Subject: Strawberry-picking arms for our growers' loan scheme

We are a regional farming agency. We buy machines by public tender and lend them to growers' co-operatives that can no longer find enough seasonal pickers. We plan to take 1,000 picking arms a year. Each is a six-axis collaborative robot arm with a depth camera and a gripper that takes strawberries off by the stalk.

The arm needs a working radius of 850 mm. It must carry 5 kg at the flange, tool included, because it does other work outside the season. Each joint should reach 100°/s. Berries weigh up to 50 g and hang on stalks about 1.4 mm thick. Nothing may touch the flesh, and no berry may drop. Our guidance can be 6 mm off to either side of a stalk.

The arm stands on our carrier. Its level deck has four M8 threads on a 136 mm circle, with two 6 mm pins on the same circle, midway between threads. The carrier supplies 48 V, 230 W on average, and a CAN bus. It also holds the control box, the computer and the stop relay. We tender other tools separately, so the flange must be ISO 9409-1-50-4-M6.

The work is in damp polytunnels at 0 to 50 °C, and we want IP54 throughout. People pick alongside, so after a stop or a power cut the arm must hold its load. Staff teach new rows by leading it by hand. One person should be able to lift it: 17 kg at most, with gripper and camera. Our workshops must be able to change a failed joint drive as one unit, without setting it up afresh.

The tender's ceiling is €11,000 per arm, without carrier equipment.

The maker has machining, sheet-metal, welding and painting shops, electronics assembly and 3D printing. It buys from foundries, die casters, forges, extruders, gear cutters, and plastics and rubber moulders.

## Design

## What the tunnel and the tender ask

The hardest case is the arm stretched out level with 5 kg at the flange. Shoulder, elbow and first wrist joint are sized there. The second case is a stop at full speed, when the brakes load gears and links. The price ceiling rules out finished joint modules and links milled from solid.

## Where the 850 mm goes

The upper arm is 400 mm, the forearm 330 mm and the wrist 120 mm, which makes 850 mm to the wrist's centre. The flange stands 88 mm off that centre, so its face can reach 730 + √(120² + 88²) = 879 mm. I size the joints there.

| Choice | Taken | Alternative | Why it loses |
|---|---|---|---|
| Wrist | three offset axes | three axes through one point | The wrist drives are 87 mm long and 66 mm across; they cannot share a point without extra shafts and gears |
| Reducer | strain wave, 100:1, hollow | planetary, 100:1 | Common ones have no free bore, so bus wires would wrap round joints that turn ±360° |
| Drives | bought gear and motor sets in our own cases | finished joint modules | Six would take most of the €11,000, by estimate |
| Links | cast trough with cover | milled from a block | The upper arm's block, 507 × 120 × 65 mm, weighs 10.7 kg; link and cover come to about 1.65 kg |
| Links | as above | tube between end castings | Four more joints must carry the twist, and the tube hides the screws and boards |
| Gripper | one motor grips and cuts | a second motor for the blade | Another 75 g or so at full reach, with its own driver and wires |

## Torque, joint by joint

Link masses are estimates. Motor figures are rated torque × 100 at 75 % efficiency.

| Axis | Need, N m | Motor gives | Reducer rated / peak | Brake at joint |
|---|---|---|---|---|
| J1 | acceleration only | 90 | 87 / 157 | 150 |
| J2 | 5 × 9.81 × 0.879 = 43, plus about 40 for the links: 83 | 90 | 87 / 157 | 150 |
| J3 | 23.5 plus about 14: 38 | 60 | 52 / 82 | 80 |
| J4 | 7.3 plus about 2.2: 9.5 | 12 | 10 / 28 | 25 |
| J5 | 4.3 plus about 0.7: 5 | 12 | 10 / 28 | 25 |
| J6 | only what hangs off its axis: 5 kg at 50 mm is 2.5 | 12 | 10 / 28 | 25 |

J5 and J6 could be smaller, but three equal wrist drives and two equal big ones leave three sizes to buy and stock. Each brake's torque, times 100, lies below its reducer's peak, but gear friction adds to it in a stop: at 75 % J2's gear sees up to 150 / 0.75 = 200 N m, above its peak, and the others fare alike. Before release the brakes must be weakened, at J2 to 157 × 0.75 = 117 N m at most, and braked stops tested. At 100°/s the motors turn at 1,667 rpm.

A crossed roller bearing carries each output. J1's takes these 83 N m and a little more as tilt, because the arm also stands to one side, and up to J2's 157 N m peak in a stop with the weakened brake; its supplier must confirm both. Eight M5 screws on a 56 mm circle hold J2's output by friction: 8 × 6.5 kN × 0.15 × 28 mm = 218 N m, against the 157 N m peak.

## A drive that comes out whole

Gear, motor, brake, two encoder rings and board form one cartridge. It slides in from the output side and is screwed to a ledge. One dowel fixes its angle in the housing and another fixes the next link, so a replacement that was calibrated on the bench keeps the joint's zero angle to about 0.2°, the dowels' play. One encoder ring reads the motor and the other the output.

## Open links that resist twist

With the upper arm upright and the forearm level, a braked J1 twists the upper arm. An open trough is weak in twist, so zigzag ribs 3.5 mm thick cross it, and beads 7.5 mm deep run along ribs and rim. Their stress and twist in such a stop must still be worked out. The beads overhang the hollow. A steel core could not be drawn, so the links are sand-cast rather than die-cast.

Moulded covers close the troughs on silicone sponge. Lip seals close J1 to J5, and an axial band closes J6.

## Taking a berry by its stalk

Two sponge pads pinch the stalk while a blade above them cuts it. The pads open to 16.6 mm. The motor's 0.6 N m on a 9.6 mm pitch radius gives 62 N, or 31 N a jaw before friction. The cut needs about 15 N and the shut pads 12 N. That leaves 4 N for friction, so the cut must be tested.

The blade passes 1.4 mm into the anvil's slot, so the cut finishes although the nylon fingers bend about 0.25 mm each. In a cut the moment on a carriage is 27 N × 86.5 mm = 2.3 N m, and up to 0.3 N m more because the racks pull to one side. The carriage stands about 2.8 N m, which the supplier must confirm. Something hard caught at the tips gives 31 N × 102.5 mm = 3.2 N m and can damage the carriage, so a stronger one is due before release; until then the picking software must keep the jaws off wires and posts. When the jaws shut fully, the racks stop on the ends of their slots, so the motor's full force does not pass through the carriages.

## Pieces and how they are made

| Pieces | Material | Process | What it asks of the shape |
|---|---|---|---|
| Foot | A356 | gravity die casting | draft, hollow open below |
| Shoulder, links, wrists | A356 | sand casting | 3.5 mm walls, machined seats |
| Five covers | ABS | injection moulding | 2.8 mm walls, tapered screw wells in four of them |
| Cover gaskets | silicone sponge | die-cut flat, moulded where stepped | square edges where cut, no feather edges where moulded |
| Drive cases, end shields, tool ring, tool flange, adapter | 6061 | turning | round, so that bar stock serves |
| Rotor shafts | 7075 | turning | journals and magnet seat in one chucking |
| Output shafts | steel C45 | turning | straight bore |
| Gripper body, head, jaws | 6061 | milling | rounded pocket corners |
| Camera bracket, lid, foot plate | 5052 | laser cutting | flat |
| Pinion; racks | stainless 303; brass | hobbing; sawn bar, toothed | open tooth ends |
| Fingers, anvil | PA12 | powder printing | no draft needed |
| Blade | stainless 420 | laser cutting, hardening, grinding | flat, one bevel |

Reducers, motors, brakes, bearings, encoder rings, seals, rail, gear motor and camera are bought.

## Wires inside, two cables outside

Power and CAN run from board to board through the hollow shafts, tied on both sides of each joint so that no twist reaches a plug. The wrist's free bore is 6.5 mm. The 3.1 mm bundle and the 3.6 mm camera cable would need 6.7 mm, so the camera's and gripper's cables run outside, tied to the links.

## Building and mending

Cartridges are run in on the bench. J1 goes into the shoulder and the foot follows from below. Then the arm grows outward: J2, upper arm, forearm with two drives, wrists, tool ring and flange. After that the covers close, and gripper, camera and outer cables go on. To change a drive, the workshop opens the arm on both sides of the joint, unpins a bus plug and draws its wires out of the hollow shaft. It then unscrews the next link, pulls the cartridge and fits a new seal.

## Check against the brief

| Target | Verdict |
|---|---|
| 850 mm radius | Met: 850 mm to the wrist's centre |
| 5 kg at the flange | To be tested: J2 uses 83 of 87 N m and J4 9.5 of 10; cold grease or a hot motor may take the margin, and then that joint needs a larger drive. Beside the 0.7 kg tool about 4.3 kg remains at the face, and less further out |
| 100°/s | To be tested |
| 50 g berry, no drop | To be tested: about 2 N of pinch at friction 0.5 on two sides holds 2 N, against 0.5 N of weight |
| Flesh untouched | To be tested among leaves |
| 6 mm guidance error | Met without the blade's guard: (16.6 − 1.4) / 2 = 7.6 mm. The guard may take at most 1.6 mm on its side |
| Deck and ISO flange | Met: four 9 mm holes and, midway, two 6 mm pin holes on 136 mm; four M6 on 50 mm, 63 mm register, 31.5 mm recess. The gripper's 6 mm h8 dowel is pressed into the adapter and slips into the flange's H7 hole; driven into the flange, it would stay there, and other tools would need a hole for it |
| 48 V, 230 W | Missed unless the control box, which is no part of this design, paces the arm; to be measured. At the rated currents the arm takes 48 V × 4.8 A = 230 W, and gripper and camera add 24 V × 0.5 A and 5 V × 0.7 A, up to 16 W too much. The control box must therefore pace the arm to 4.3 A on average, which may slow heavy work: 48 × 4.3 + 15.5 = 222 W, and 8 W remain for the losses of the 24 V and 5 V supplies |
| IP54 | Arm to be tested; missed by gripper and camera, which are unsealed. Before release both must be made IP54; how the gripper's motor shaft is sealed, which camera or case keeps water out, and what both add in price and weight are to be worked out |
| 0 to 50 °C | To be tested: the boards hold the brakes open at half duty, as the wrist's overheat at full duty |
| Damp | Missed by the screws in the covers' open wells and on the camera cable's clip, which are blackened steel; they must become stainless |
| Holds its load | Met by the joints: 150 N m of brake, 117 once weakened, against 83 at J2, 25, 21 once weakened, against 9.5 at J4. The gripper has no brake; its hold on a berry without power is to be tested |
| Leading by hand | Touch key fitted; feel through 100:1 gears to be tested |
| People alongside | Not shown: at 100°/s J2 alone moves the flange at up to 1.5 m/s, and several joints together move it faster; contact forces must be measured against ISO/TS 15066, and the speed limited to suit |
| 17 kg | Met by estimate, 14.8 kg; to be weighed |
| 1,000 a year | Not shown: capacity for 5,000 sand castings and 6,000 drives is to be settled |
| Drive changed as a unit, without setting up | Missed in part: it comes out whole, but the bus wires must be threaded again, and the new board knows only the turn it was on at the bench. The drive must leave the bench at the middle of its travel, and the next link be screwed on there with the outer cables unwound. Question to the agency: may the threading stay? |
| €11,000 | Not costed, which must be done before release; shared drives, cast links and bought gear sets serve it |

Two faults stay open, and one danger must go. The blade has no guard, which matters beside people: before release it needs one that covers the edge until the jaws are almost shut, as a gap that takes a stalk 6 mm off also takes a fingertip, and the cut must be tested with it. How it stands firm against a finger and still yields to the anvil is to be worked out, as whatever pushes it out must share the 4 N left for friction. The outer cables can snag when J5 nears a full turn or two wrist axes together make most of one, so the picking software must avoid those poses, and the control box bar them when the arm is led by hand. The joints have no hard stops, and their encoders know one turn only, so the boards store which turn they are on; what keeps a joint from overtwisting its wires if that is lost is to be worked out. The model does not yet include the changes due before release: it still has the blade without a guard, the strong brakes, the weak carriages, the blackened screws, and the gripper and camera unsealed.

design.py (build123d, millimetres) builds the pieces and their assembly, and ends with product, the parts list, where each made piece names the folder of its shop programs. Its other words: bodies: what moves as one, the first standing still; joins: how the copies of a body hold; joints: a tree, each at 0 in the pose drawn; stops: copies that meet at the end of a range; couples: gears, screws, belts and cables; order: each copy with the way it comes from, and how far; show: about six seconds of the product at work; stands: false if it is held, hung or bolted down; mounted: what a wall, door or bench holds; yearly: how many are made in a year; spec: the ratings, loads, sizes and flows of such a product; drives: what moves each axis; tools: tool points with their payload; harnesses: wires and cables with their ends, holds and runs, cut to length; tolerances: datums, sizes and fits that matter, by piece. Part 1 of 3:

FILE: design.py
"""Six-axis collaborative arm, 5 kg at 850 mm, with a stem-cutting gripper and a depth camera for picking strawberries."""

import functools
import math
from collections import defaultdict
from types import SimpleNamespace as Sizes

from build123d import *


# ---------------------------------------------------------------- axes and pose
SHOULDER_HEIGHT, UPPER_LENGTH, FORE_LENGTH = 240, 400, 330
WRIST_OFFSET, WRIST_LENGTH, FLANGE_REACH = 135, 120, 88
UPPER_SIDE, FORE_SIDE = 132, -32  # widest line of each link, sideways from J1
POSE = Sizes(j1=0, j2=19.5, j3=-105.5, j4=58.5, j5=-44, j6=0)  # from the arm standing straight up
TRAVEL = Sizes(j1=360, j2=180, j3=160, j4=360, j5=360, j6=360)
JOINT_SPEED, RATIO = 100, 100

# ---------------------------------------------------------------- walls, fits and screws
WALL, COVER_WALL = 3.5, 2.8
SEAM = 0.8  # running gap between two housings
GASKET, GASKET_GAP = 2, 1.3  # free and squeezed; soft closed-cell silicone sponge, 50 kPa at this squeeze
CAP_GASKET, CAP_GAP = 3.4, 2.4  # thicker on the stepped rims, where it takes up a sand core's 0.5 of scatter
GASKET_EDGE, GASKET_WIDTH = 0.2, 3.5
LEAD_IN = 0.4
EDGE_BREAK = 0.3  # on the castings' joint faces, rims and flange, where a hand meets them
SLIP, TIGHT, PINNED, BOND = 0.02, 0.06, 0.02, 0.05  # on diameter
PITCH = {2: 0.4, 2.5: 0.45, 3: 0.5, 4: 0.7, 5: 0.8, 6: 1, 8: 1, 16: 1.5}  # M8 and M16 are the sockets' fine threads
CAP_HEAD = {2: (3.8, 1.5), 2.5: (4.5, 2), 3: (5.5, 2.5), 4: (7, 3), 5: (8.5, 4), 6: (10, 5)}  # ISO 4762: head, key
SUNK_HEAD = {3: (6.72, 2), 6: (13.44, 4)}  # ISO 10642: head, key
CLEAR = {2: 2.4, 2.5: 2.9, 3: 3.4, 4: 4.5, 5: 5.5, 6: 6.6, 8: 9}

# ---------------------------------------------------------------- drive cartridges: z runs from the output face back into the housing
PILOT = 1.5  # depth of each centring recess
MOUTH = PILOT + SEAM  # where the housing round a cartridge ends
SPOT = 1.5  # depth of the face for the screw heads in a cast web
LEDGE = 13  # length of the ledge that a cartridge is screwed to
SEAL_AT, SEAL_WIDTH, SEAL_STEP, SEAL_TIGHT = 2.5, 3, 1.5, 0.3  # step and interference on diameter
BUSH_LENGTH, BUSH_WALL, FLAT = 6, 1, 0.7  # the output tube's rear bearing, and the flats that drive a brake
SENSOR = Sizes(height=0.9, gap=1.75, inset=2.3)  # reflective optical sensor, over a code ring and in from its rim
TIE_POST = Sizes(d=3, height=7, tail=1.5, at=(6, 0))  # soldered into a board beside the hole for the bus wires
BOARD_HOLE = 7
CLAMP_FLANGE, SHIELD, LIP, WASHER = 3, 4.5, 1.2, 0.5
BRAKE_LENGTH, BRAKE_GRIP, BRAKE_HUB, STANDOFF, STUD, BOARD = 12.5, 9.5, (0.5, 8.5), 20, 4, 1.6
RINGS_HEIGHT, RING_THICK = STANDOFF - BRAKE_LENGTH - SENSOR.height - SENSOR.gap, 2.5
LEAD_LUG, LEAD_SLOT = 7, 7.5  # the lug where a motor's or brake's leads come out, and the slot for it
SMALL_MOTOR = Sizes(name="Small", od=42, gap=29, bore=22, winding=3.5, case=54, pcd=47.5, ball=(17, 26, 5), ball_name="6803", bulkhead=8, tube=(7.5, 9), tube_seal=13,
                    brake=40, brake_pcd=34, rings=(23, 36), bundle=3.1, grams=Sizes(brake=68, hub=7, disc=3, rings=(6, 13), ball=(8, 3.3)),
                    sockets=Sizes(motor=(13.5, 0), brake=(-14, 0), bus_in=(0, -13.5), bus_out=(0, 13.5)))
BIG_MOTOR = Sizes(name="Big", od=60, gap=43, bore=33, winding=4.5, case=73, pcd=66, ball=(25, 37, 7), ball_name="6805", bulkhead=9, tube=(13, 15), tube_seal=21,
                  brake=58, brake_pcd=50, rings=(32, 50), bundle=4.4, grams=Sizes(brake=150, hub=10, disc=12, rings=(11, 24), ball=(22, 9)),
                  sockets=Sizes(motor=(19, 0), brake=(-21, 0), bus_in=(0, -17), bus_out=(0, 17)))


def drive(**given):
    """A cartridge's sizes, with the levels along its axis that follow from them. The reducer is a stock size; motor, brake, output bearing and seal are made to order."""
    d = Sizes(**given)
    d.ring_end = d.ring_at + d.ring_width
    d.seat = d.ring_end + d.flange
    d.spline_end = d.web + d.cup
    d.spline_at = d.spline_end - d.spline_width
    d.front_ball = d.spline_end + 2
    d.stack_at = d.spline_end + d.motor.bulkhead + 1 + d.motor.winding
    d.case_end = d.stack_at + d.stack + d.motor.winding + 1 + PILOT
    d.brake_at = d.case_end + SHIELD
    d.rear_ball = d.brake_at - LIP - WASHER - d.motor.ball[2]
    d.rings_at = d.brake_at + BRAKE_LENGTH
    d.board_at = d.brake_at + STANDOFF
    d.rings_end = d.rings_at + RINGS_HEIGHT
    d.nose = d.spline_at - SEAL_WIDTH - 0.2
    return d


SIZE_25 = drive(size=25, motor=BIG_MOTOR, stack=24, torque=1.2, amps=6, rated=87, peak=157, brake="Big brake", brake_torque=1.5, teeth=63.5, cup=32, spline=85, spline_width=10, spline_pcd=75, spline_screws=12,
                boss=40, boss_bore=20, boss_width=4, boss_pcd=30, boss_screws=8, boss_m=6, m=4, short=16, long=25, hub=74, web=11, ring=105, ring_at=10, ring_width=13, ring_pcd=97,
                flange=6.5, case=89, out_pcd=56, out_m=5, out_length=16, link_web=8, dowel=4, grams=Sizes(spline=210, cup=78, generator=110, outer=415, inner=360, stator=330, rotor=105))
SIZE_20 = drive(size=20, motor=BIG_MOTOR, stack=16, torque=0.8, amps=4, rated=52, peak=82, brake="Elbow brake", brake_torque=0.8, teeth=50.8, cup=28.5, spline=70, spline_width=7.5, spline_pcd=62, spline_screws=12,
                boss=32, boss_bore=16, boss_width=3.5, boss_pcd=24, boss_screws=8, boss_m=5, m=3, short=12, long=22, hub=60, web=9, ring=85, ring_at=9, ring_width=11, ring_pcd=79,
                flange=5, case=73, out_pcd=46, out_m=4, out_length=12, link_web=6, dowel=4, grams=Sizes(spline=130, cup=44, generator=66, outer=220, inner=215, stator=235, rotor=75))
SIZE_14 = drive(size=14, motor=SMALL_MOTOR, stack=10, torque=0.16, amps=1.5, rated=10, peak=28, brake="Small brake", brake_torque=0.25, teeth=35.6, cup=24.5, spline=50, spline_width=6, spline_pcd=44, spline_screws=6,
                boss=23, boss_bore=11, boss_width=3, boss_pcd=17, boss_screws=6, boss_m=4, m=3, short=12, long=20, hub=44, web=8, ring=66, ring_at=9, ring_width=9, ring_pcd=60,
                flange=5, case=54, out_pcd=34, out_m=3, out_length=10, link_web=5, dowel=3, grams=Sizes(spline=45, cup=18, generator=24, outer=115, inner=110, stator=72, rotor=21))

LEADS = {25: Sizes(wire="AWG20 silicone", rise=23, motor=70, brake=41), 20: Sizes(wire="AWG20 silicone", rise=22, motor=70, brake=41),
         14: Sizes(wire="AWG24 silicone", rise=14.5, motor=55, brake=40)}  # how far they rise over the board, and their free lengths

# ---------------------------------------------------------------- links: x along the link, z toward its two joints; pairs are (near end, far end)
FOOT = Sizes(height=54, r=59, wall=4.5, flange=152, thick=9, pcd=136, pins=136, plate=116, plate_thick=3, recess=4, gasket=(88, 1), post_pcd=100,
             socket_at=26, socket_face=62, socket_spot=30, earth=(-50, 0), clip=(43, 0, 20))
SHOULDER = Sizes(r=58, seam_r=58, neck_r=59, face=76, neck=SHOULDER_HEIGHT - FOOT.height - SEAM, crown=67, dome=46, blend=(15, 20),
                 rim=-20, cover_end=73, screws=[(-32, 30), (28, 43)], flutes=(-46, 64), flute_pitch=14)
UPPER_ARM = Sizes(length=UPPER_LENGTH, r=(60, 47), seam_r=(58, 46), face=(UPPER_SIDE - SHOULDER.face - SEAM, 60 - SEAM), deep=(39, 34), crown=(44, 35), blend=((15, 32), (24, 36)),
                  screws=[(-22, 42), (110, 43), (255, 39), (416, 32)], ribs=(62, 132, 202, 272, 342), bead=7, flutes=(-30, 420), flute_pitch=14, ties=[328], tie_angle=-10)
FOREARM = Sizes(length=FORE_LENGTH, r=(41.5, 41), seam_r=(46, 37), face=(104, 121 - SEAM), deep=(41, 40), crown=(25, 25), blend=((35, 40), (30, 26)),
                screws=[(8, 29), (108, 29), (246, 28), (345, 23)], ribs=(62, 136, 210, 284), bead=5, flutes=(-22, 328), flute_pitch=12, ties=[172, 229, 256], tie_angle=52)
LINK_RIM, LUG, LUG_HEIGHT = -5, 9, 7.5
BAY_ROUND = 10  # the corners between the beads on a link's rim and ribs
WELL, WELL_HOLE, WELL_FLOOR, WELL_WALL = 8, 4, 2, 1.4  # the wide hole takes up the scatter of a long moulding
SEALING_WASHER = (3.2, 7, 1)  # shuts a well, and spreads its screw's 0.2 N m to 13 MPa
FLUTE_DEPTH, FLUTE_RADIUS = 0.8, 26
CREST_ROUND = 14  # how far the flanks of a barrel and its link blend
WRIST_1 = Sizes(r=37, seam_r=36, neck_r=37, face=70, neck=46, crown=37, dome=24, blend=(20, 8), rim=-8, cover_end=35, tongue=-24, tongue_end=34)
WRIST_2 = Sizes(r=37, neck_r=36, face=46, neck=WRIST_LENGTH - WRIST_1.face - SEAM, blend=9, rim=-50, back=-62, back_r=35.5, tongue=-13, tongue_end=22, output=58,
                window=56, window_thick=1, window_ring=30)
KEY = Sizes(board=33, pad=20, lights=26, light_hole=4, screws=[(14, 18)])  # hand-guiding key, status lights and two cap screws behind the window
TAB = Sizes(width=9, thick=5, half=10, root=42)  # tabs that the wrist caps are screwed to, with the degrees from screw to edge and to root
CLIP = Sizes(bore=5, camera_bore=3.8, wall=1, width=7, reach=7.5)
TIE = Sizes(width=3.6, thick=1.1, bundle=8.6)
BUS, KEY_NETS = ["+48V", "SAFE_48V", "GND", "CANH", "CANL"], ["+3V3", "GND", "KEY", "RED", "GREEN"]  # pin by pin

# ---------------------------------------------------------------- tool end
TOOL_RING = Sizes(d=72, skirt=7, skirt_bore=67, length=20, room=48, pcd=54, socket_angle=210, socket_at=-13.5, board=45, board_pcd=39, standoff=5)
HEAD_SINK = 1  # keeps the last output's screw heads clear of the parts under the tool board
FLANGE = Sizes(register=63, recess=31.5, pcd=50, pin=6, thick=FLANGE_REACH - WRIST_2.output - TOOL_RING.length)  # ISO 9409-1-50-4-M6
PIN_UNDER = 0.01  # an h8 dowel, pressed into the adapter, slips into the flange's H7 hole
BASE_CONNECTOR, M8_SOCKET = (16, 20, 13, 14), (8, 10, 8, 6)  # thread, hexagon, nose, tail
ADAPTER = Sizes(d=70, thick=8, spigot=3, screws=(10, 28), rim_holes=8)
BRACKET = Sizes(thick=4, foot=72, top=78, height=97, hole=(12, 64), slot=(22, 4, 43))
CAMERA = Sizes(length=90, height=25, depth=25, at=87, screws=45)
BODY = Sizes(width=54, height=30, at=ADAPTER.thick + BRACKET.thick, end=88, wall=3, end_wall=8, floor=2, lid=1.5, ledge=(16.5, 7.5), socket=(1, 26), screws=(23, 7), head_screws=(23.5, -9.5),
             dowels=18, lid_screws=17, side_holes=(10, 64))
HEAD = Sizes(width=65, end=109, rail_at=108, room=23, front=5, screws_at=103.3)  # the rail lies in a groove that sets the racks' mesh
GEAR_MOTOR = Sizes(d=22, length=43, boss=12, shaft=4, flat=3.5, reach=16, pcd=17, torque=0.6)
PINION = Sizes(module=0.6, teeth=32, hub=11, hub_at=87, at=96.5, end=102.5, backlash=0.06)
RACK = Sizes(start=-12.2, end=20, thick=4, width=20, gaps=(-6, 2), screws=(8, 15))
RAIL = Sizes(width=7, height=4.8, pitch=15, block=22.5, block_width=17, block_height=8, holes=(8, 12))  # miniature profile rail, size 7
JAW = Sizes(at=HEAD.rail_at + RAIL.block_height, gap=1, plate=4, lip=1.5, room=0.3, post=5, end=138, stroke=9, screws=(4.5, 131), dowel=2)
PAD = Sizes(thick=5, length=18, width=8, drop=1)  # firm closed-cell sponge, 150 kPa at 25%: 12 N pad on pad, 2 N on a 1.4 stalk
OVERLAP = 0.7  # how far each pad, the blade and the anvil pass the middle when the jaws are shut
FINGER = Sizes(at=124, step=166, end=202, root=16, tip=10, inner=PAD.thick - OVERLAP, outer=(14, 10.5), stalk_at=186, blade_screws=[(9, 181), (7.6, 193)])
BLADE = Sizes(thick=0.5, heel=175, bevel=17, lead_in=30)
ANVIL = Sizes(thick=2.5, slot=(-0.45, 0.75), slot_depth=2.5, lip=1.8, throat=(173.5, 177))  # the slot from the finger's top
BERRY = Sizes(d=36, length=42, stalk=1.4, hang=(5, -22), sepals=7)


# ================================================================ features that many pieces share
UP = (Align.CENTER, Align.CENTER, Align.MIN)


def frame(origin, x, z):
    return Location(Plane(origin, x, z))


def facing(z, way=1):
    """A face at height z that looks up (1) or down (-1); x stays x."""
    return frame((0, 0, z), (1, 0, 0), (0, 0, way))


def polar(r, degrees):
    return r * math.cos(math.radians(degrees)), r * math.sin(math.radians(degrees))


def circle(pcd, count, start=0):
    return [polar(pcd / 2, start + 360 * k / count) for k in range(count)]


def corners(x, y):
    return [(x, y), (-x, y), (-x, -y), (x, -y)]


def pairs(points):
    return [(x, side * y) for x, y in points for side in (1, -1)]


def from_below(points):
    return [(x, -y) for x, y in points]


def broken(points):
    """An outline of (r, z) or (r, z, chamfer) with its chamfers worked in."""
    out = []
    for k, p in enumerate(points):
        for q in (points[k - 1], points[(k + 1) % len(points)]) if len(p) > 2 else (None,):
            share = p[2] / math.dist(p[:2], q[:2]) if q else 0
            out.append(tuple(a + (b - a) * share for a, b in zip(p[:2], q or p)))
    return out


def profile(points):
    """The half section of a round piece, to be revolved about z."""
    return Face(Wire.make_polygon([(r, 0, z) for r, z in broken(points)]))


def band(inside, outside, z0, z1):
    return profile([(inside / 2, z0), (outside / 2, z0), (outside / 2, z1), (inside / 2, z1)])


def rod(d, z0, z1, at=(0, 0)):
    return Solid.make_cylinder(d / 2, abs(z1 - z0), Plane((*at, min(z0, z1))))


def holes(name, face, points, d, depth, kind="drill", through=False, sink=0):
    """A pattern of holes that enter at face. kind: drill, flat (counterbore), ream or tap; sink: the countersink's diameter."""
    return Sizes(name=name, places=[face * Pos(*p) for p in points], d=d, depth=depth, kind=kind, through=through, sink=sink)


def drilled_depth(h):
    return h.depth + {"tap": 2 * PITCH.get(h.d, 0), "ream": 0.6}.get(h.kind, 0)


def drill(*patterns):
    """Cuts the patterns out of the piece being built."""
    for h in patterns:
        r, mouth = h.d / 2, max(h.sink, h.d) / 2
        outline = [(0, 0.6), (mouth, 0.6), *([(mouth, 0), (r, r - mouth)] if h.sink else []), (r, -h.depth)]
        if h.kind == "tap" and not h.through:
            outline += [(r - PITCH[h.d] / 2, -h.depth), (r - PITCH[h.d] / 2, -drilled_depth(h))]
        elif h.kind == "ream" and not h.through:
            outline[-1] = (r, -drilled_depth(h))
        with Locations(*h.places):
            add(Solid.revolve(profile(outline + [(0, outline[-1][1])]), 360, Axis.Z), mode=Mode.SUBTRACT)


def rail(points):
    """The spans of a guide line through points (x, y, z), whose corners (x, y, z, before, after) are rounded over those lengths."""
    at = [Vector(*p[:3]) for p in points]
    spans, start = [], at[0]
    for k, (*_, before, after) in enumerate(points[1:-1], 1):
        a, b = at[k] + (at[k - 1] - at[k]).normalized() * before, at[k] + (at[k + 1] - at[k]).normalized() * after
        spans += [[start, a], [a, at[k], b]]
        start = b
    return spans + [[start, at[-1]]]


def limb(inner, crest, outer):
    """A smooth body lofted from round end to round end: half ellipses hang from the crest (y is the half width) to the inner and the outer guide line."""
    faces, ends = [], []
    for side in (inner, outer):
        for tops, flanks in zip(rail(side), rail(crest)):
            net = [[(e.X, e.Y, e.Z), (2 * t.X - e.X, e.Y, 2 * t.Z - e.Z), (2 * t.X - e.X, -e.Y, 2 * t.Z - e.Z), (e.X, -e.Y, e.Z)] for t, e in zip(tops, flanks)]
            faces.append(Face.make_bezier_surface(net, [[w, w / 3, w / 3, w] for w in ((1, 1) if len(net) == 2 else (1, math.sqrt(0.5), 1))]))
    for k in (0, -1):
        centre = Vector(crest[k][0], 0, crest[k][2])
        ends.append(Face(Wire([e for f in faces for e in f.edges() if all(abs((e @ t - centre).length - crest[k][1]) < 1e-5 for t in (0, 0.5, 1))])))
    return Solid(Shell(faces + ends)).fix()


def link_skin(s, wall=0):
    """A long link with its cover: a trough that flares into a barrel at each end. With wall: the room inside."""
    (r0, r1), (s0, s1), (d0, d1), (c0, c1) = ([v - wall for v in pair] for pair in (s.r, s.seam_r, s.deep, s.crown))
    (h0, h1), ((up0, along0), (up1, along1)), end = s.face, s.blend, s.length
    lean0, lean1 = (s0 - r0) / h0, (s1 - r1) / h1
    return limb([(s0, 0, h0), (r0 + lean0 * d0, 0, d0, up0 + wall, along0 + wall), (end - r1 - lean1 * d1, 0, d1, along1 + wall, up1 + wall), (end - s1, 0, h1)],
                [(0, s0, h0), (0, r0, 0, CREST_ROUND, CREST_ROUND), (end, r1, 0, CREST_ROUND, CREST_ROUND), (end, s1, h1)],
                [(-s0, 0, h0), (lean0 * c0 - r0, 0, -c0, c0, r0), (end + r1 - lean1 * c1, 0, -c1, r1, c1), (end + s1, 0, h1)])


def elbow_skin(s, wall=0):
    """A domed barrel along z that flows into a neck along x."""
    r, seam, neck = s.r - wall, s.seam_r - wall, s.neck_r - wall
    return limb([(seam, 0, s.face), (r + (seam - r) * neck / s.face, 0, neck, s.blend[0] + wall, s.blend[1] + wall), (s.neck, 0, neck)],
                [(0, seam, s.face), (0, r, 0, CREST_ROUND, CREST_ROUND), (s.neck, neck, 0)],
                [(-seam, 0, s.face), (-r, 0, wall - s.crown, s.dome - wall, r), (s.neck, 0, -neck)])


def tee_skin(s, wall=0):
    """A flat-ended barrel along z with a neck along x blended into its side."""
    back = s.back + (wall + s.window_thick if wall else 0)
    with BuildPart() as skin:
        revolve(profile([(0, s.face), (wall - s.r, s.face), (wall - s.r, s.rim - 2), (wall - s.back_r, back), (0, back)]), Axis.Z)
        fillet(skin.edges().sort_by(Axis.Z)[0], 5 - wall)
        with BuildSketch(Plane((0, 0, 0), (0, 0, 1), (1, 0, 0))):
            Circle(s.neck_r - wall)
        extrude(amount=s.neck)
        fillet(skin.edges().filter_by(GeomType.BSPLINE), s.blend + wall)
    return skin.part.solid()


def prism(points):
    """All that lies within a side outline (x, z) or (x, z, radius), right across the housing."""
    with BuildPart() as region:
        with BuildSketch(Plane.XZ) as side:
            add(Face(Wire.make_polygon([p[:2] for p in points])))
            for p in (p for p in points if len(p) > 2):
                fillet(side.vertices().sort_by_distance((*p[:2], 0))[0], p[2])
        extrude(amount=150, both=True)
    return region.part.solid()


def link_opening(s, gap=0):
    """What a link's cover takes of the skin, standing gap off the casting's rim."""
    return prism([(-200, LINK_RIM - gap), (-200, -200), (s.length + 200, -200), (s.length + 200, LINK_RIM - gap)])


def shoulder_opening(s, gap=0):
    return prism([(-200, s.rim - gap), (-200, -200), (s.cover_end + 12 - gap, -200), (s.cover_end - gap, s.rim - gap, 12 - gap)])


def wrist_1_opening(s, gap=0):
    return prism([(-200, s.tongue_end - gap), (-200, -200), (s.cover_end - gap, -200), (s.cover_end - gap, s.rim - gap, 6 - gap),
                  (s.tongue - gap, s.rim - gap, 4 + gap), (s.tongue - gap, s.tongue_end - gap, 6 - gap)])


def wrist_2_opening(s, gap=0):
    return prism([(-200, s.tongue_end - gap), (-200, -200), (200, -200), (200, s.rim - gap), (s.tongue - gap, s.rim - gap, 7 + gap), (s.tongue - gap, s.tongue_end - gap, 7 - gap)])


def flutes(s, skin):
    """The shallow lengthwise flutes of a cover: a round cutter follows the skin and lifts out at both ends."""
    cutters, stations = [], 32
    for y in (s.flute_pitch / 2, 1.5 * s.flute_pitch):
        path = []
        for k in range(stations + 1):
            t = (1 - math.cos(math.pi * k / stations)) / 2
            x = s.flutes[0] + y / 3 + (s.flutes[1] - s.flutes[0] - y / 3) * t
            at, normal = min(skin.find_intersection_points(Axis((x, y, -100), (0, 0, 1))), key=lambda hit: hit[0].Z)
            sunk = (FLUTE_DEPTH + 0.3) * (1 - (2 * t - 1) ** 8) - 0.3
            path.append((at - normal * sunk, normal))
        sections = []
        for at, normal in path:
            across = Plane(at, Vector(0, 1, 0) - normal * normal.Y, normal)
            half, rise = 9, FLUTE_RADIUS - math.sqrt(FLUTE_RADIUS ** 2 - 9 ** 2)
            a, b, top = (across.from_local_coords(p) for p in ((-half, 0, rise), (half, 0, rise), (0, 0, 4)))
            sections.append(Wire([Edge.make_three_point_arc(a, at, b), Edge.make_line(b, top), Edge.make_line(top, a)]))
        lengths = [Solid.make_loft(sections[k:k + 5]) for k in range(0, stations, 4)]
        cutter = Solid(Shell([Face(sections[0]), Face(sections[-1]), *(face for length in lengths for face in length.faces() if len(face.edges()) == 4)])).fix()
        cutters += [cutter, cutter.mirror(Plane.XZ)]
    return cutters


# ================================================================ drive cartridges: made pieces
def mount_points(d):
    return circle(d.ring_pcd, 8, 22.5)


def keeper_points(d):
    return circle(d.ring_pcd, 2, 90)


def case_dowel_point(d):
    return d.ring_pcd / 2, 0


def output_points(d):
    return circle(d.out_pcd, 8, 22.5)


def standoff_points(m):
    return circle(m.pcd, 3, 30)


def shield_points(m):
    return circle(m.pcd, 3, 90)


def brake_points(m):
    return circle(m.brake_pcd, 3, 0)


def case_outline(d):
    """Outside and inside of the case, each from the front to the rear."""
    m, front, e = d.motor, d.ring_end - PILOT + 0.2, LEAD_IN
    spigot, flange, step = (d.spline + 3 - SLIP) / 2, d.ring / 2 - 0.15, d.spline_end + 14
    outside = [(spigot, front, 0.3), (spigot, d.ring_end), (flange, d.ring_end, e), (flange, d.seat, e), (d.case / 2, d.seat),
               *([(d.case / 2, step, 1), (m.case / 2, step)] if d.case > m.case else []), (m.case / 2, d.case_end, e)]
    seat, ball, coil, stator, wall = (d.spline + SLIP) / 2, (m.ball[1] + SLIP) / 2, m.od / 2 - 1, (m.od + BOND) / 2, d.spline_end + m.bulkhead
    inside = [(seat, front, 0.3), (seat, d.spline_end), (d.teeth / 2 + 1, d.spline_end), (d.teeth / 2 + 1, d.front_ball - LIP), (ball - 1.5, d.front_ball - LIP),
              (ball - 1.5, d.front_ball), (ball, d.front_ball), (ball, wall, e), (coil, wall), (coil, d.stack_at), (stator, d.stack_at), (stator, d.case_end, e)]
    return outside, inside


def lead_slot_depth(m):
    return m.winding + 1 + PILOT


def case_holes(d):
    front = facing(d.ring_end, -1)
    return [holes("mounting holes", front, mount_points(d), CLEAR[d.m], d.flange, through=True),
            holes("dowel", front, [case_dowel_point(d)], d.m - PINNED, d.flange, "ream", True),
            holes("bearing screws", front, keeper_points(d), d.m, d.flange, "tap", True),
            holes("circular spline screws", facing(d.spline_end, -1), circle(d.spline_pcd, d.spline_screws), d.m, d.short - d.spline_width + 1.2, "tap"),
            holes("end shield screws", facing(d.case_end), shield_points(d.motor), 2.5, 6.5, "tap")]


def turned(outline):
    outside, inside = outline
    return profile(outside + inside[::-1])


def make_drive_case(d):
    m = d.motor
    with BuildPart() as case:
        revolve(turned(case_outline(d)), Axis.Z)
        with Locations((m.pcd / 2, 0, d.case_end - lead_slot_depth(m))):  # way out for the motor's leads, which also keys the stator
            Box(12, LEAD_SLOT, 10, align=UP, mode=Mode.SUBTRACT)
        drill(*case_holes(d))
    return case.part


def shield_outline(m):
    """z = 0 on the case's end."""
    floor, ball, spigot = SHIELD - LIP, (m.ball[1] + SLIP) / 2, (m.od + BOND - SLIP) / 2
    front = floor - WASHER - m.ball[2]
    return ([(ball + 2, front, 0.3), (ball + 2, -PILOT), (spigot, -PILOT, LEAD_IN), (spigot, 0), (m.case / 2, 0), (m.case / 2, SHIELD, LEAD_IN)],
            [(ball, front, LEAD_IN), (ball, floor), (ball - 1.5, floor), (ball - 1.5, SHIELD)])


def shield_holes(m):
    back = facing(SHIELD)
    return [holes("screw holes", back, shield_points(m), CLEAR[2.5], SHIELD, through=True), holes("standoffs", back, standoff_points(m), 2.5, SHIELD, "tap", True),
            holes("brake screws", back, brake_points(m), 2.5, SHIELD + PILOT, "tap", True)]


def make_end_shield(m):
    with BuildPart() as shield:
        revolve(turned(shield_outline(m)), Axis.Z)
        with BuildSketch(), Locations((m.pcd / 2 + 5, 0)):  # notch for the motor's leads
            SlotCenterToCenter(10, LEAD_SLOT)
        extrude(amount=SHIELD, both=True, mode=Mode.SUBTRACT)
        drill(*shield_holes(m))
    return shield.part


def rotor_shaft_outline(d):
    """Its nose holds the seal on the output tube, its tail the tube's bush."""
    m = d.motor
    nose, tail, journal, shoulder, seat = (m.ball[0] - 1 + TIGHT) / 2, (m.ball[0] - 1 - SLIP) / 2, (m.ball[0] + 0.01) / 2, m.ball[0] / 2 + 1.3, (m.bore - BOND) / 2
    first, magnets, end = d.front_ball + m.ball[2], d.stack_at - 1, d.rings_at + 1.5
    seal, bore, bush = m.tube_seal / 2, m.tube[1] / 2 + 0.5, m.tube[1] / 2 + BUSH_WALL
    return ([(nose - 0.1, d.nose, 0.3), (nose - 0.1, d.spline_at - 0.5), (nose, d.spline_at), (nose, d.spline_end), (journal, d.spline_end, 0.2), (journal, first), (shoulder, first),
             (shoulder, magnets - 1.5), (seat + 1, magnets - 1.5), (seat + 1, magnets), (seat, magnets), (seat, magnets + d.stack + 2, LEAD_IN), (shoulder, magnets + d.stack + 2),
             (shoulder, d.rear_ball), (journal, d.rear_ball), (journal, d.brake_at + BRAKE_HUB[0], 0.2), (tail, d.brake_at + BRAKE_HUB[0]), (tail, end, LEAD_IN)],
            [(seal, d.nose, 0.3), (seal, d.spline_at), (bore, d.spline_at), (bore, end - BUSH_LENGTH), (bush, end - BUSH_LENGTH), (bush, end, 0.3)])


def flatted(d):
    """A round section with two flats."""
    with BuildSketch(mode=Mode.PRIVATE) as section:
        Circle(d / 2)
        Rectangle(d + 1, d - 2 * FLAT, mode=Mode.INTERSECT)
    return section.sketch


def tail_flat(m):
    return (m.ball[0] - 1 - SLIP) / 2 - FLAT


def make_rotor_shaft(d):
    with BuildPart() as shaft:
        revolve(turned(rotor_shaft_outline(d)), Axis.Z)
        with Locations((0, 0, d.brake_at + BRAKE_HUB[0])), PolarLocations(tail_flat(d.motor), 2, 90):
            Box(2 * FLAT, d.motor.ball[0], STANDOFF, align=(Align.MIN, Align.CENTER, Align.MIN), mode=Mode.SUBTRACT)
    return shaft.part


def output_shaft_outline(d):
    (bore, tube), clamp, end, pilot = d.motor.tube, d.web + d.boss_width, d.rings_end, (d.boss_bore - SLIP) / 2
    return ([(pilot, 1, LEAD_IN), (pilot, clamp), (d.boss / 2, clamp, LEAD_IN), (d.boss / 2, clamp + CLAMP_FLANGE), (tube / 2, clamp + CLAMP_FLANGE), (tube / 2, end, 0.3)],
            [(bore / 2, 1), (bore / 2, end)])


def output_shaft_holes(d):
    return [holes("flexspline screws", facing(d.web + d.boss_width, -1), circle(d.boss_pcd, d.boss_screws), CLEAR[d.boss_m], CLAMP_FLANGE, through=True)]


def make_output_shaft(d):
    """Its flange clamps the flexspline; its tube takes the wires and the output's angle back through the rotor."""
    with BuildPart() as shaft:
        revolve(turned(output_shaft_outline(d)), Axis.Z)
        drill(*output_shaft_holes(d))
    return shaft.part


def board_notches(m):
    """The motor's and the brake's leads pass the board's edge here: (x, radius)."""
    return [(side * (m.pcd / 2 + 1.5), 4.5) for side in (1, -1)]


def wire_holes():
    """In a board on a joint's axis: one for the bus wires, and one for the post that they are tied to."""
    with BuildSketch(mode=Mode.PRIVATE) as both:
        Circle(BOARD_HOLE / 2)
        with Locations(TIE_POST.at):
            Circle(TIE_POST.tail / 2)
    return both.sketch


def make_drive_board(m):
    with BuildPart() as board:
        with BuildSketch():
            Circle(m.case / 2 - 0.1)
            add(wire_holes(), mode=Mode.SUBTRACT)
            for x, r in board_notches(m):
                with Locations((x, 0)):
                    Circle(r, mode=Mode.SUBTRACT)
            with Locations(*standoff_points(m)):
                Circle(1.35, mode=Mode.SUBTRACT)
        extrude(amount=BOARD)
    return board.part


# ================================================================ drive cartridges: bought units
def raceway(d, r):
    middle, half = d.ring_at + d.ring_width / 2, d.ring_width / 4  # the row of crossed rollers is drawn as a ridge
    return [(r, middle - half + r - d.hub / 2), (d.hub / 2 + half, middle), (r, middle + half - r + d.hub / 2)]


def inner_ring_holes(d):
    return [holes("output", facing(0, -1), output_points(d), d.out_m, d.web - 1, "tap", True), holes("dowel", facing(0, -1), [(d.out_pcd / 2, 0)], d.dowel, 5),
            holes("flexspline", facing(d.web), circle(d.boss_pcd, d.boss_screws), d.boss_m, d.web - 1, "tap", True)]


def make_roller_bearing_inner_ring(d):
    r, pocket = d.hub / 2, d.teeth / 2 + 1
    with BuildPart() as ring:
        revolve(profile([(d.boss_bore / 2, 0, 0.5), (r, 0, LEAD_IN), *raceway(d, r), (r, d.ring_end), (pocket, d.ring_end), (pocket, d.web), (d.boss_bore / 2, d.web)]), Axis.Z)
        drill(*inner_ring_holes(d))
    return ring.part


def keeper_seat(d):
    return d.seat - 0.5 - d.short


def make_roller_bearing_outer_ring(d):
    r, recess = d.hub / 2 + 0.25, (d.spline + 3) / 2
    with BuildPart() as ring:
        revolve(profile([(r, d.ring_at), *raceway(d, r), (r, d.ring_end - PILOT), (recess, d.ring_end - PILOT), (recess, d.ring_end, 0.3), (d.ring / 2, d.ring_end, LEAD_IN), (d.ring / 2, d.ring_at)]), Axis.Z)
        front = facing(d.ring_at, -1)
        drill(holes("screws", front, mount_points(d) + keeper_points(d), CLEAR[d.m], d.ring_width), holes("heads", front, keeper_points(d), CAP_HEAD[d.m][0] + 1.5, keeper_seat(d) - d.ring_at))
    return ring.part


def make_circular_spline(d):
    with BuildPart() as ring:  # the fine teeth, here and on the flexspline, are drawn as a smooth face
        revolve(profile([(d.teeth / 2, d.spline_at), (d.spline / 2, d.spline_at), (d.spline / 2, d.spline_end, 0.6), (d.teeth / 2, d.spline_end)]), Axis.Z)
        drill(holes("screws", facing(d.spline_end), circle(d.spline_pcd, d.spline_screws), CLEAR[d.m], d.spline_width))
    return ring.part


def make_flexspline(d):
    r, boss, z = d.teeth / 2 - 0.05, d.boss / 2, d.web
    with BuildPart() as cup:
        revolve(profile([(d.boss_bore / 2, z), (boss, z), (boss, z + 1), (r - 0.25, z + 1, 1.5), (r - 0.25, d.spline_at - 0.5), (r, d.spline_at), (r, d.spline_end), (r - 0.75, d.spline_end),
                         (r - 0.75, z + 1.5, 1.3), (boss, z + 1.5), (boss, z + d.boss_width), (d.boss_bore / 2, z + d.boss_width, 0.5)]), Axis.Z)
        drill(holes("screws", facing(z + d.boss_width), circle(d.boss_pcd, d.boss_screws), CLEAR[d.boss_m], d.boss_width))
    return cup.part


def make_wave_generator(d):
    r = d.teeth / 2 - 0.82
    with BuildPart() as plug:  # elliptical, drawn round
        revolve(profile([(d.motor.ball[0] / 2 - 0.5, d.spline_at), (r, d.spline_at, LEAD_IN), (r, d.spline_end), (d.motor.ball[0] / 2 - 0.5, d.spline_end, 0.25)]), Axis.Z)
        for z in (d.spline_at, d.spline_end - 1.5):  # between the races of the flexible bearing
            revolve(band(1.62 * r, 1.86 * r, z, z + 1.5), Axis.Z, mode=Mode.SUBTRACT)
    return plug.part


def make_stator(d):
    m, end = d.motor, d.stack_at + d.stack
    with BuildPart() as stator:
        revolve(profile([(m.gap / 2, d.stack_at), (m.od / 2, d.stack_at, LEAD_IN), (m.od / 2, end), (m.gap / 2, end)]), Axis.Z)
        with BuildSketch(Plane.XY.offset(d.stack_at - m.winding)):  # twelve coils
            Circle(m.od / 2 - 2)
            Circle(m.gap / 2 + 1.3, mode=Mode.SUBTRACT)
            with PolarLocations(m.gap / 2, 12, 15):
                Rectangle(m.gap / 2, 0.8, mode=Mode.SUBTRACT)
        extrude(amount=d.stack + 2 * m.winding)
        with Locations((m.od / 2 - 3, 0, end + 0.5)):
            Box((m.pcd - m.od) / 2 + 5, LEAD_LUG, m.winding - 0.5, align=(Align.MIN, Align.CENTER, Align.MIN))
    return stator.part


def make_rotor(d):
    m = d.motor
    with BuildPart() as rotor:
        revolve(band(m.bore, m.gap - 1.2, d.stack_at - 1, d.stack_at + d.stack + 1), Axis.Z)
        chamfer(rotor.edges().filter_by(GeomType.CIRCLE).group_by(SortBy.RADIUS)[0], 0.4)
        with Locations((0, 0, d.stack_at - 1)), PolarLocations(m.gap / 2 - 0.6, 14):  # between the magnets
            Box(3, 0.5, d.stack + 2, align=UP, mode=Mode.SUBTRACT)
    return rotor.part


def make_ball_bearing_ring(m, outer):
    bore, outside, width = m.ball
    split, seat, middle = bore / 2 + 0.16 * (outside - bore) + 0.03 * outer, (outside if outer else bore) / 2, width / 2
    with BuildPart() as ring:  # the balls are drawn as a ridge
        revolve(profile([(seat, 0, 0.3), (seat, width, 0.3), (split, width), (split, middle + 1.5), (split + (outside - bore) / 8, middle), (split, middle - 1.5), (split, 0)]), Axis.Z)
    return ring.part


def make_ring(inside, outside, length):
    with BuildPart() as ring:
        revolve(band(inside, outside, 0, length), Axis.Z)
    return ring.part


def make_preload_washer(m):
    return make_ring(m.ball[1] - 4, m.ball[1] - 0.8, WASHER)  # a wave spring, drawn flat at its fitted height


def make_bore_liner(d):
    return make_ring(d.motor.tube[0] - 1, d.motor.tube[0] + 0.09, d.rings_at + 5)


def make_output_encoder_ring(m):
    return make_ring(m.tube[1] + SLIP, m.rings[0], RING_THICK)


def make_tube_bush(m):
    """Drawn free: pressed in, its bore closes by the interference, and leaves 0.08 of running play."""
    return make_ring(m.tube[1] + 0.08 + TIGHT, m.tube[1] + 2 * BUSH_WALL + TIGHT, BUSH_LENGTH)


def make_brake(m):
    """Pressure plate, armature and coil body; the friction disc runs between the first two."""
    with BuildPart() as brake:
        revolve(profile([(m.ball[0] / 2 + 2, 0), (m.brake / 2, 0), (m.brake / 2, BRAKE_LENGTH, LEAD_IN), (m.ball[0] / 2 + 2, BRAKE_LENGTH)]), Axis.Z)
        with BuildSketch(Plane.XY.offset(1.5)):
            Circle(m.brake)
            with Locations(*brake_points(m)):
                Circle(2.3, mode=Mode.SUBTRACT)
        extrude(amount=2.5, mode=Mode.SUBTRACT)
        with Locations((1 - m.brake / 2, 0, 5)):
            Box((m.pcd - m.brake) / 2 + 3, LEAD_LUG, 3, align=(Align.MAX, Align.CENTER, Align.MIN))
        back = facing(BRAKE_LENGTH)
        drill(holes("screws", back, brake_points(m), CLEAR[2.5], BRAKE_LENGTH), holes("heads", back, brake_points(m), 4.9, BRAKE_LENGTH - BRAKE_GRIP))
    return brake.part


def make_brake_hub(m):
    """It slides on over the shaft's flats, so that no press works through the bearings."""
    with BuildPart() as hub:
        with BuildSketch(Plane.XY.offset(BRAKE_HUB[0])):
            add(flatted(m.ball[0] + 3))
            add(flatted(m.ball[0] - 1), mode=Mode.SUBTRACT)
        extrude(amount=BRAKE_HUB[1] - BRAKE_HUB[0])
    return hub.part


def make_brake_disc(m):
    """It floats along the hub's flats, so that both its faces are gripped."""
    with BuildPart() as disc:
        with BuildSketch(Plane.XY.offset(1.75)):
            Circle(m.brake_pcd / 2 - 3)
            add(flatted(m.ball[0] + 3 + BOND), mode=Mode.SUBTRACT)
        extrude(amount=2)
    return disc.part


def make_motor_encoder_ring(m):
    """z = 0 on the brake's back; its mirror-etched track lies round the output's ring, in one plane with it."""
    bore, hub, inside, outside = (m.ball[0] - 1) / 2, m.ball[0] / 2 + 1.5, m.rings[0] / 2 + 1.5, m.rings[1] / 2
    with BuildPart() as ring:
        revolve(profile([(bore, -4), (hub, -4), (hub, 0.6), (outside, 0.6), (outside, RINGS_HEIGHT), (inside, RINGS_HEIGHT), (inside, 1.5), (bore, 1.5)]), Axis.Z)
    return ring.part


def make_shaft_seal(shaft, bore):
    """Rubber over a steel case; its lip looks along z, toward the grease."""
    r, out = shaft / 2, (bore + SEAL_TIGHT) / 2
    wall = min(1.5, (out - r) / 3.5)
    with BuildPart() as seal:
        revolve(profile([(r + 0.6 * wall, 0), (out, 0, 0.2), (out, SEAL_WIDTH, 0.2), (out - wall, SEAL_WIDTH), (out - wall, 1.2), (r + 1.4 * wall, 1.2), (r + 0.6 * wall, SEAL_WIDTH),
                         (r - 0.1, SEAL_WIDTH), (r - 0.1, 2.2)]), Axis.Z)
    return seal.part


def make_lip_seal(d):
    return make_shaft_seal(d.hub, d.ring + SEAL_STEP)


def make_tube_seal(m):
    return make_shaft_seal(m.tube[1], m.tube_seal)


# ================================================================ standard parts
def make_cap_screw(m, length):
    head, key = CAP_HEAD[m]
    with BuildPart() as screw:
        revolve(profile([(0, -length), (m / 2, -length, 0.12 * m), (m / 2, 0), (head / 2, 0), (head / 2, m, 0.08 * m), (0, m)]), Axis.Z)
        with BuildSketch(Plane.XY.offset(m)):
            RegularPolygon(key / 2, 6, major_radius=False)
        extrude(amount=-0.55 * m, mode=Mode.SUBTRACT)
    return screw.part


def make_sunk_screw(m, length):
    head, key = SUNK_HEAD[m]
    with BuildPart() as screw:
        revolve(profile([(0, -length), (m / 2, -length, 0.1 * m), (m / 2, (m - head) / 2), (head / 2, 0), (0, 0)]), Axis.Z)
        with BuildSketch():
            RegularPolygon(key / 2, 6, major_radius=False)
        extrude(amount=-0.44 * m, mode=Mode.SUBTRACT)
    return screw.part


def make_pin(d, length):
    with BuildPart() as pin:
        Cylinder(d / 2, length, align=UP)
        chamfer(pin.edges().filter_by(GeomType.CIRCLE), 0.1 * d)
    return pin.part


def make_set_screw(m, length):
    with BuildPart() as screw:
        revolve(profile([(0, -length), (m / 2, -length, 0.12 * m), (m / 2, 0), (0, 0)]), Axis.Z)
        with BuildSketch():
            RegularPolygon(m / 4, 6, major_radius=False)
        extrude(amount=-0.4 * m, mode=Mode.SUBTRACT)
    return screw.part


def make_standoff(length):
    with BuildPart() as standoff:
        with BuildSketch():
            RegularPolygon(2.25, 6, major_radius=False)
        extrude(amount=length)
        add(rod(2.5, -STUD, 0))
        add(rod(2.5, max(length - 6, 0.8), length), mode=Mode.SUBTRACT)
    return standoff.part


def make_tie_post():
    r, tail = TIE_POST.d / 2, TIE_POST.tail / 2 - 0.05
    with BuildPart() as post:
        revolve(profile([(0, -BOARD - 0.6), (tail, -BOARD - 0.6, 0.2), (tail, 0), (r, 0), (r, TIE_POST.height - 0.6), (r + 0.3, TIE_POST.height - 0.6), (r + 0.3, TIE_POST.height, 0.2), (0, TIE_POST.height)]), Axis.Z)
    return post.part


def make_cable_clip(bore):
    """The wires run along x, beside the screw."""
    r = bore / 2 + CLIP.wall
    with BuildPart() as clip:
        with BuildSketch(Plane.YZ):
            with Locations((CLIP.reach, r)):
                Circle(r)
            with Locations((-3.5, 0)):
                Rectangle(CLIP.reach + 3.5, 2 * CLIP.wall, align=Align.MIN)
            with Locations((CLIP.reach, r)):
                Circle(bore / 2, mode=Mode.SUBTRACT)
        extrude(amount=CLIP.width / 2, both=True)
        Hole(CLEAR[3] / 2)
    return clip.part


def make_panel_socket(thread, flange, nose, tail):
    """A front-mounted round socket: z = 0 on the wall, the threaded tail in it."""
    with BuildPart() as socket:
        with BuildSketch():
            RegularPolygon(flange / 2, 6, major_radius=False)
        extrude(amount=2.5)
        add(rod(thread, -tail, nose))
        revolve(band(0.62 * thread, 0.8 * thread, 3, nose), Axis.Z, mode=Mode.SUBTRACT)
    return socket.part


# ================================================================ castings
def seat_at(face):
    """Where a cartridge lies that goes into this face (z out of the casting)."""
    return face * facing(MOUTH, -1)


def web_at(face):
    """Where the cartridge lies whose output is bolted to this face."""
    return face * Pos(0, 0, -PILOT)


def neck_face(s):
    return frame((s.neck, 0, 0), (0, 0, -1), (1, 0, 0))


def link_face(s, end):
    return Pos(end * s.length, 0, s.face[end]) * Rot(0, 0, 180 * end)


def seat(at, d, r, mouth=MOUTH):
    """A barrel's end that takes a cartridge: a counterbore for the lip seal, a bore for the bearing, and a tapped ledge with a dowel hole that fixes the joint's zero."""
    ledge = at * facing(d.seat, -1)
    return Sizes(kind="seat", at=at, d=d, r=r, mouth=mouth, face=at * facing(mouth, -1), bore=d.ring + SLIP, passage=d.case + 0.5, seal=d.ring + SEAL_STEP if mouth < SEAL_AT else None,
                 holes=[holes("cartridge screws", ledge, mount_points(d), d.m, d.ring_at + d.long - d.seat + 1.2, "tap"), holes("cartridge dowel", ledge, [case_dowel_point(d)], d.m + 0.05, 5.5, "ream")])


def web(at, d, r):
    """A barrel's end that is bolted to an output: a centring recess, a screw circle, a dowel hole and a way for the wires."""
    return Sizes(kind="web", at=at, d=d, r=r, face=at * facing(PILOT), bore=d.hub + SLIP, passage=d.out_pcd - 16, seal=None,
                 spots=holes("spot faces", at * facing(-d.link_web - SPOT, -1), output_points(d), CAP_HEAD[d.out_m][0] + 1.5, SPOT, "flat"),
                 holes=[holes("output screws", at, output_points(d), CLEAR[d.out_m], d.link_web + SPOT, through=True),
                        holes("dowel hole", at, [(d.out_pcd / 2, 0)], d.dowel + 0.1, d.link_web + SPOT, "ream", True)])


def end_metal(e):
    """The metal that a barrel's end adds to the wall."""
    return e.at * (rod(2 * e.r - 3, e.mouth - 1, e.d.seat + LEDGE) if e.kind == "seat" else rod(2 * e.r + 30, -e.d.link_web - SPOT, PILOT + 1))


def end_cut(e):
    d, r, way = e.d, e.bore / 2, e.passage / 2
    if e.kind == "seat":
        entry, shoulder = (e.seal / 2, [(e.seal / 2, SEAL_AT + SEAL_WIDTH), (r, SEAL_AT + SEAL_WIDTH)]) if e.seal else (r, [])
        outline = [(0, e.mouth), (entry + LEAD_IN, e.mouth), (entry, e.mouth + LEAD_IN), *shoulder, (r, d.seat), (way, d.seat), (way, d.seat + LEDGE + 0.5), (0, d.seat + LEDGE + 0.5)]
    else:
        back = -d.link_web - SPOT - 0.5
        outline = [(0, PILOT), (r + LEAD_IN, PILOT), (r, PILOT - LEAD_IN), (r, 0), (way, 0), (way, back), (0, back)]
    return e.at * Solid.revolve(profile(outline), 360, Axis.Z)


def end_break(e):
    """The chamfer round the outside of a barrel's face."""
    return e.face * Solid.revolve(profile([(e.r - EDGE_BREAK - 1, 1), (e.r + 1, 1), (e.r + 1, -EDGE_BREAK - 1)]), 360, Axis.Z)


def lugs(c, stock):
    """Lugs on the wall under the cover's screws."""
    with BuildPart() as metal:
        with BuildSketch(Plane.XY.offset(c.rim - stock)):
            for x, y in c.screws:
                with Locations((x, y + math.copysign(15, y))):
                    SlotCenterToCenter(30, LUG, rotation=90)
        extrude(amount=LUG_HEIGHT + stock)
    return metal.part.solids()


def clip_points(s):
    return [((a + b) / 2, 0) for a, b in zip(s.ribs, s.ribs[1:])]


def rib_places(s):
    """The middle of each rib, x along it."""
    places = []
    for k, (a, b) in enumerate(zip(s.ribs, s.ribs[1:])):
        middle = (a + b) / 2
        width = 2 * (s.r[0] + (s.r[1] - s.r[0]) * middle / s.length)
        places.append(Pos(middle, 0) * Rot(0, 0, math.degrees(math.atan2(width, b - a)) * (-1) ** k))
    return places


def ribs(s, rim):
    """Zigzag ribs make the open trough stiff against twist; each has a post for a cable clip."""
    return [place * metal for place in rib_places(s) for metal in (Solid.make_box(180, WALL, 70, Plane((-90, -WALL / 2, rim))), rod(LUG, rim, 70))]


def beads(c, stock):
    """Beads on the rim and the ribs close the trough as a truss, which takes the twist of a braked stop; the cover's lugs blend into them."""
    s = c.s
    (near, far), lean = (r - s.bead - BAY_ROUND for r in s.r), math.degrees(math.acos((s.r[0] - s.r[1]) / s.length))
    with BuildSketch() as bays:
        with BuildLine():
            back, front = CenterArc((0, 0), near, lean, 360 - 2 * lean), CenterArc((s.length, 0), far, -lean, 2 * lean)
            Line(back @ 1, front @ 0)
            Line(front @ 1, back @ 0)
        make_face()
        with Locations(*rib_places(s)):
            Rectangle(s.length, s.bead + 2 * BAY_ROUND, mode=Mode.SUBTRACT)
        with Locations(*c.screws):
            Circle(LUG / 2 + BAY_ROUND, mode=Mode.SUBTRACT)
        offset(amount=BAY_ROUND)
    with BuildPart() as metal:
        with BuildSketch(Plane.XY.offset(c.rim - stock)):
            Rectangle(3 * s.length, 3 * s.r[0])
            add(bays.sketch, mode=Mode.SUBTRACT)
        extrude(amount=LUG_HEIGHT + stock)
    return metal.part.solid()


def cap_screw_places(s):
    """On the skin of a wrist cap, z outward."""
    if s is WRIST_1:
        return [Rot(side * 138, 0, 0) * Pos(28, 0, s.r) for side in (1, -1)] + [Rot(0, -90, 0) * Pos(27.5, 0, s.r - 0.6)]
    return [Rot(0, 0, side * 55) * Rot(0, -90, 0) * Pos(-16, 0, s.r) for side in (1, -1)]


def tabs(s):
    """Curved tabs that reach from the rim up under a wrist cap."""
    out = []
    for place in cap_screw_places(s):
        section = Face(Wire.make_polygon([(x, 0, z) for x, z in ((-TAB.width / 2, -COVER_WALL), (TAB.width, -COVER_WALL), (TAB.width, -COVER_WALL - TAB.thick), (-TAB.width / 2, -COVER_WALL - TAB.thick))]))
        about = Axis((0, 0, -s.r), (1, 0, 0))
        lower = (place * Pos(0, 1, 0)).position - place.position
        way = 0 if abs(place.position.Y) < 1 else math.copysign(1, lower.Y * place.position.Y)
        out.append(place * Solid.revolve(section.rotate(about, -TAB.root if way > 0 else -TAB.half), TAB.half + (TAB.root if way else TAB.half), about))
    return out


def casting(s, skin, opening, ends):
    c = Sizes(s=s, skin=functools.cache(lambda wall=0: skin(s, wall)), opening=functools.partial(opening, s), ends=ends, long=skin is link_skin, wrist=not hasattr(s, "screws"))
    c.gasket, c.gap = (GASKET, GASKET_GAP) if c.long else (CAP_GASKET, CAP_GAP)
    c.rim, c.screws = LINK_RIM if c.long else s.rim, pairs(KEY.screws if s is WRIST_2 else getattr(s, "screws", []))
    c.holes = [holes("cover screws", facing(c.rim, -1), c.screws, 3, LUG_HEIGHT, "tap", True)] if c.screws else []
    if c.wrist:
        c.holes += [holes("cap screw", place * Pos(0, 0, -COVER_WALL), [(0, 0)], 3, TAB.thick + 0.1, "tap", True) for place in cap_screw_places(s)]
    if c.long:
        c.holes += [holes("clip screws", facing(c.rim, -1), clip_points(s), 3, 7, "tap")]
    return c


SHOULDER_CASTING = casting(SHOULDER, elbow_skin, shoulder_opening, [seat(seat_at(neck_face(SHOULDER)), SIZE_25, SHOULDER.neck_r), seat(seat_at(facing(SHOULDER.face)), SIZE_25, SHOULDER.seam_r)])
UPPER_CASTING = casting(UPPER_ARM, link_skin, link_opening, [web(web_at(link_face(UPPER_ARM, k)) * Rot(0, 0, 180), d, UPPER_ARM.seam_r[k]) for k, d in enumerate((SIZE_25, SIZE_20))])
FORE_CASTING = casting(FOREARM, link_skin, link_opening, [seat(seat_at(link_face(FOREARM, k)), d, FOREARM.seam_r[k]) for k, d in enumerate((SIZE_20, SIZE_14))])

WRIST_1_CASTING = casting(WRIST_1, elbow_skin, wrist_1_opening, [web(web_at(neck_face(WRIST_1)), SIZE_14, WRIST_1.neck_r), seat(seat_at(facing(WRIST_1.face)), SIZE_14, WRIST_1.seam_r)])
WRIST_2_CASTING = casting(WRIST_2, tee_skin, wrist_2_opening, [web(web_at(neck_face(WRIST_2)), SIZE_14, WRIST_2.neck_r), seat(facing(WRIST_2.output, -1), SIZE_14, WRIST_2.r, WRIST_2.output - WRIST_2.face)])


def room(c, stock=1):
    """The hollow of a casting: the inner skin less ledges, webs, ribs, beads and lugs."""
    metal = [end_metal(e) for e in c.ends]
    if c.long:
        metal += [*ribs(c.s, c.rim - stock), beads(c, stock)]
    elif c.screws:
        metal += lugs(c, stock)
    return max(c.skin(WALL).cut(*metal).solids(), key=lambda solid: solid.volume)


def make_housing(c):
    """Shoulder, upper arm, forearm and the two wrist housings."""
    with BuildPart() as housing:
        add(c.skin())
        add(c.opening(), mode=Mode.SUBTRACT)
        chamfer(housing.edges(Select.NEW), EDGE_BREAK)
        add([end_break(end) for end in c.ends], mode=Mode.SUBTRACT)
        add(room(c), mode=Mode.SUBTRACT)
        if c.wrist:
            add(tabs(c.s))
        for end in c.ends:
            add(end_cut(end), mode=Mode.SUBTRACT)
            drill(*end.holes, *[end.spots] if end.kind == "web" else [])
        drill(*c.holes)
    return housing.part


FOOT_WEB = web(web_at(Pos(0, 0, FOOT.height) * Rot(0, 0, -90)), SIZE_25, FOOT.r)
FOOT_CEILING = FOOT.height - PILOT - SIZE_25.link_web - SPOT
FOOT_RECESS = FOOT.plate + 0.6
EARTH_AT = 26
EARTH_LUG = Pos(*FOOT.earth) * facing(EARTH_AT - 0.8, -1)
FOOT_CLIP = frame(FOOT.clip, (0, -1, 0), (0, 0, -1))
BASE_SOCKET = frame((0, FOOT.socket_face, FOOT.socket_at), (1, 0, 0), (0, 1, 0))


def foot_holes():
    under = facing(0, -1)
    return [holes("bolt holes", under, circle(FOOT.pcd, 4, 45), CLEAR[8], FOOT.thick, through=True),
            holes("spot faces", facing(FOOT.thick + 4), circle(FOOT.pcd, 4, 45), 14, 5, "flat"),
            holes("pin holes", under, circle(FOOT.pins, 2), 6, FOOT.thick, "ream", True),
            holes("plate screws", facing(FOOT.recess, -1), circle(FOOT.post_pcd, 4, 45), 3, 8, "tap"),
            holes("earth screw", Pos(*FOOT.earth) * facing(EARTH_AT, -1), [(0, 0)], 4, 8, "tap"), holes("clip screw", FOOT_CLIP, [(0, 0)], 3, 8, "tap"),
            holes("socket face", BASE_SOCKET * Pos(0, 0, 2.5), [(0, 0)], FOOT.socket_spot, 2.5, "flat"), holes("socket thread", BASE_SOCKET, [(0, 0)], 16, 8.5, "tap", True)]


def foot_blank(stock=0):
    """The foot as cast, drawn along z from its sole."""
    f, top, draft = FOOT, FOOT.height + stock, 0.03
    with BuildPart() as foot:
        revolve(profile([(0, -stock), (f.flange / 2 + 0.8 * stock, -stock), (f.flange / 2 + 0.6 * stock, f.thick), (f.r + 1.2, f.thick), (f.r + 1.2 - draft * (top - f.thick), top), (0, top)]), Axis.Z)
        fillet(foot.edges().filter_by(GeomType.CIRCLE).filter_by_position(Axis.Z, f.thick, f.thick).sort_by(SortBy.RADIUS)[0], 3)
        with BuildSketch(Plane.XY.offset(f.thick - 1)):  # pad for the socket
            with Locations((0, f.socket_face + 2.6)):
                RectangleRounded(f.socket_spot + 12, 20, 4, align=(Align.CENTER, Align.MAX))
        extrude(amount=f.socket_at + 10, taper=2)
        revolve(profile([(0, -stock), (f.r + 1.2 - f.wall + draft * stock, -stock), (f.r + 1.2 - f.wall - draft * FOOT_CEILING, FOOT_CEILING, 2), (0, FOOT_CEILING)]), Axis.Z, mode=Mode.SUBTRACT)
        with Locations(*[(*p, 1) for p in circle(f.post_pcd + 3, 4, 45)]):
            Cone(6, 7.6, FOOT_CEILING, align=UP)
        for x, y, z in ((*f.earth, EARTH_AT), f.clip):
            with Locations((x, y, z)):
                Cone(6, 6.8, FOOT_CEILING - z + 1, align=UP)
    return foot.part


def make_foot():
    with BuildPart() as foot:
        add(foot_blank())
        add([end_cut(FOOT_WEB), end_break(FOOT_WEB)], mode=Mode.SUBTRACT)
        Cylinder(FOOT_RECESS / 2, FOOT.recess, align=UP, mode=Mode.SUBTRACT)
        rounds = foot.edges().filter_by(GeomType.CIRCLE)
        chamfer({*rounds.group_by(Axis.Z)[0], *rounds.group_by(SortBy.RADIUS)[-1]}, EDGE_BREAK)  # the sole's edges and the flange's
        drill(*FOOT_WEB.holes, FOOT_WEB.spots, *foot_holes())
    return foot.part


def foot_plate_holes():
    return [holes("screw holes", facing(0, -1), circle(FOOT.post_pcd, 4, 45), CLEAR[3], FOOT.plate_thick, through=True, sink=SUNK_HEAD[3][0])]


def make_foot_plate():
    with BuildPart() as plate:
        Cylinder(FOOT.plate / 2, FOOT.plate_thick, align=UP)
        drill(*foot_plate_holes())
    return plate.part


def make_foot_gasket():
    with BuildPart() as gasket:
        with BuildSketch():
            Circle(FOOT.plate / 2)
            Circle(FOOT.gasket[0] / 2, mode=Mode.SUBTRACT)
            with Locations(*circle(FOOT.post_pcd, 4, 45)):
                Circle(CLEAR[3] / 2, mode=Mode.SUBTRACT)
        extrude(amount=FOOT.gasket[1])
    return gasket.part


# ================================================================ covers
WINDOW_SEAT, CAP_CEILING = WRIST_2.back + WRIST_2.window_thick + 0.3, WRIST_2.back + WRIST_2.window_thick + COVER_WALL


def cap_wells():
    """The tubes that carry the last wrist's cap down to its lugs, and the wells in them; their taper allows for the mould's slanted pull."""
    def cones(r, foot, top):
        return [Solid.make_cone(r, r + 0.09 * (foot - top), foot - top, Plane(Pos(*p) * facing(foot, -1))) for p in pairs(KEY.screws)]

    r = SEALING_WASHER[1] / 2 + 0.1
    return cones(r + WELL_WALL, WRIST_2.rim, CAP_CEILING - 0.5), cones(r, WRIST_2.rim - WELL_FLOOR, WINDOW_SEAT)


def screw_wells(c):
    """The tubes that carry a cover's screws down to the lugs, and the wells in them."""
    floor, reach, flare = c.rim - WELL_FLOOR, 50, 0.9
    tube = [(WELL_HOLE / 2, c.rim), (WELL / 2 + WELL_WALL, c.rim), (WELL / 2 + WELL_WALL + flare, floor - reach), (0, floor - reach), (0, floor), (WELL_HOLE / 2, floor)]
    well = [(0, floor), (WELL / 2, floor), (WELL / 2 + flare, floor - reach - 1), (0, floor - reach - 1)]
    return [[Pos(*p) * Solid.revolve(profile(outline), 360, Axis.Z) for p in c.screws] for outline in (tube, well)]
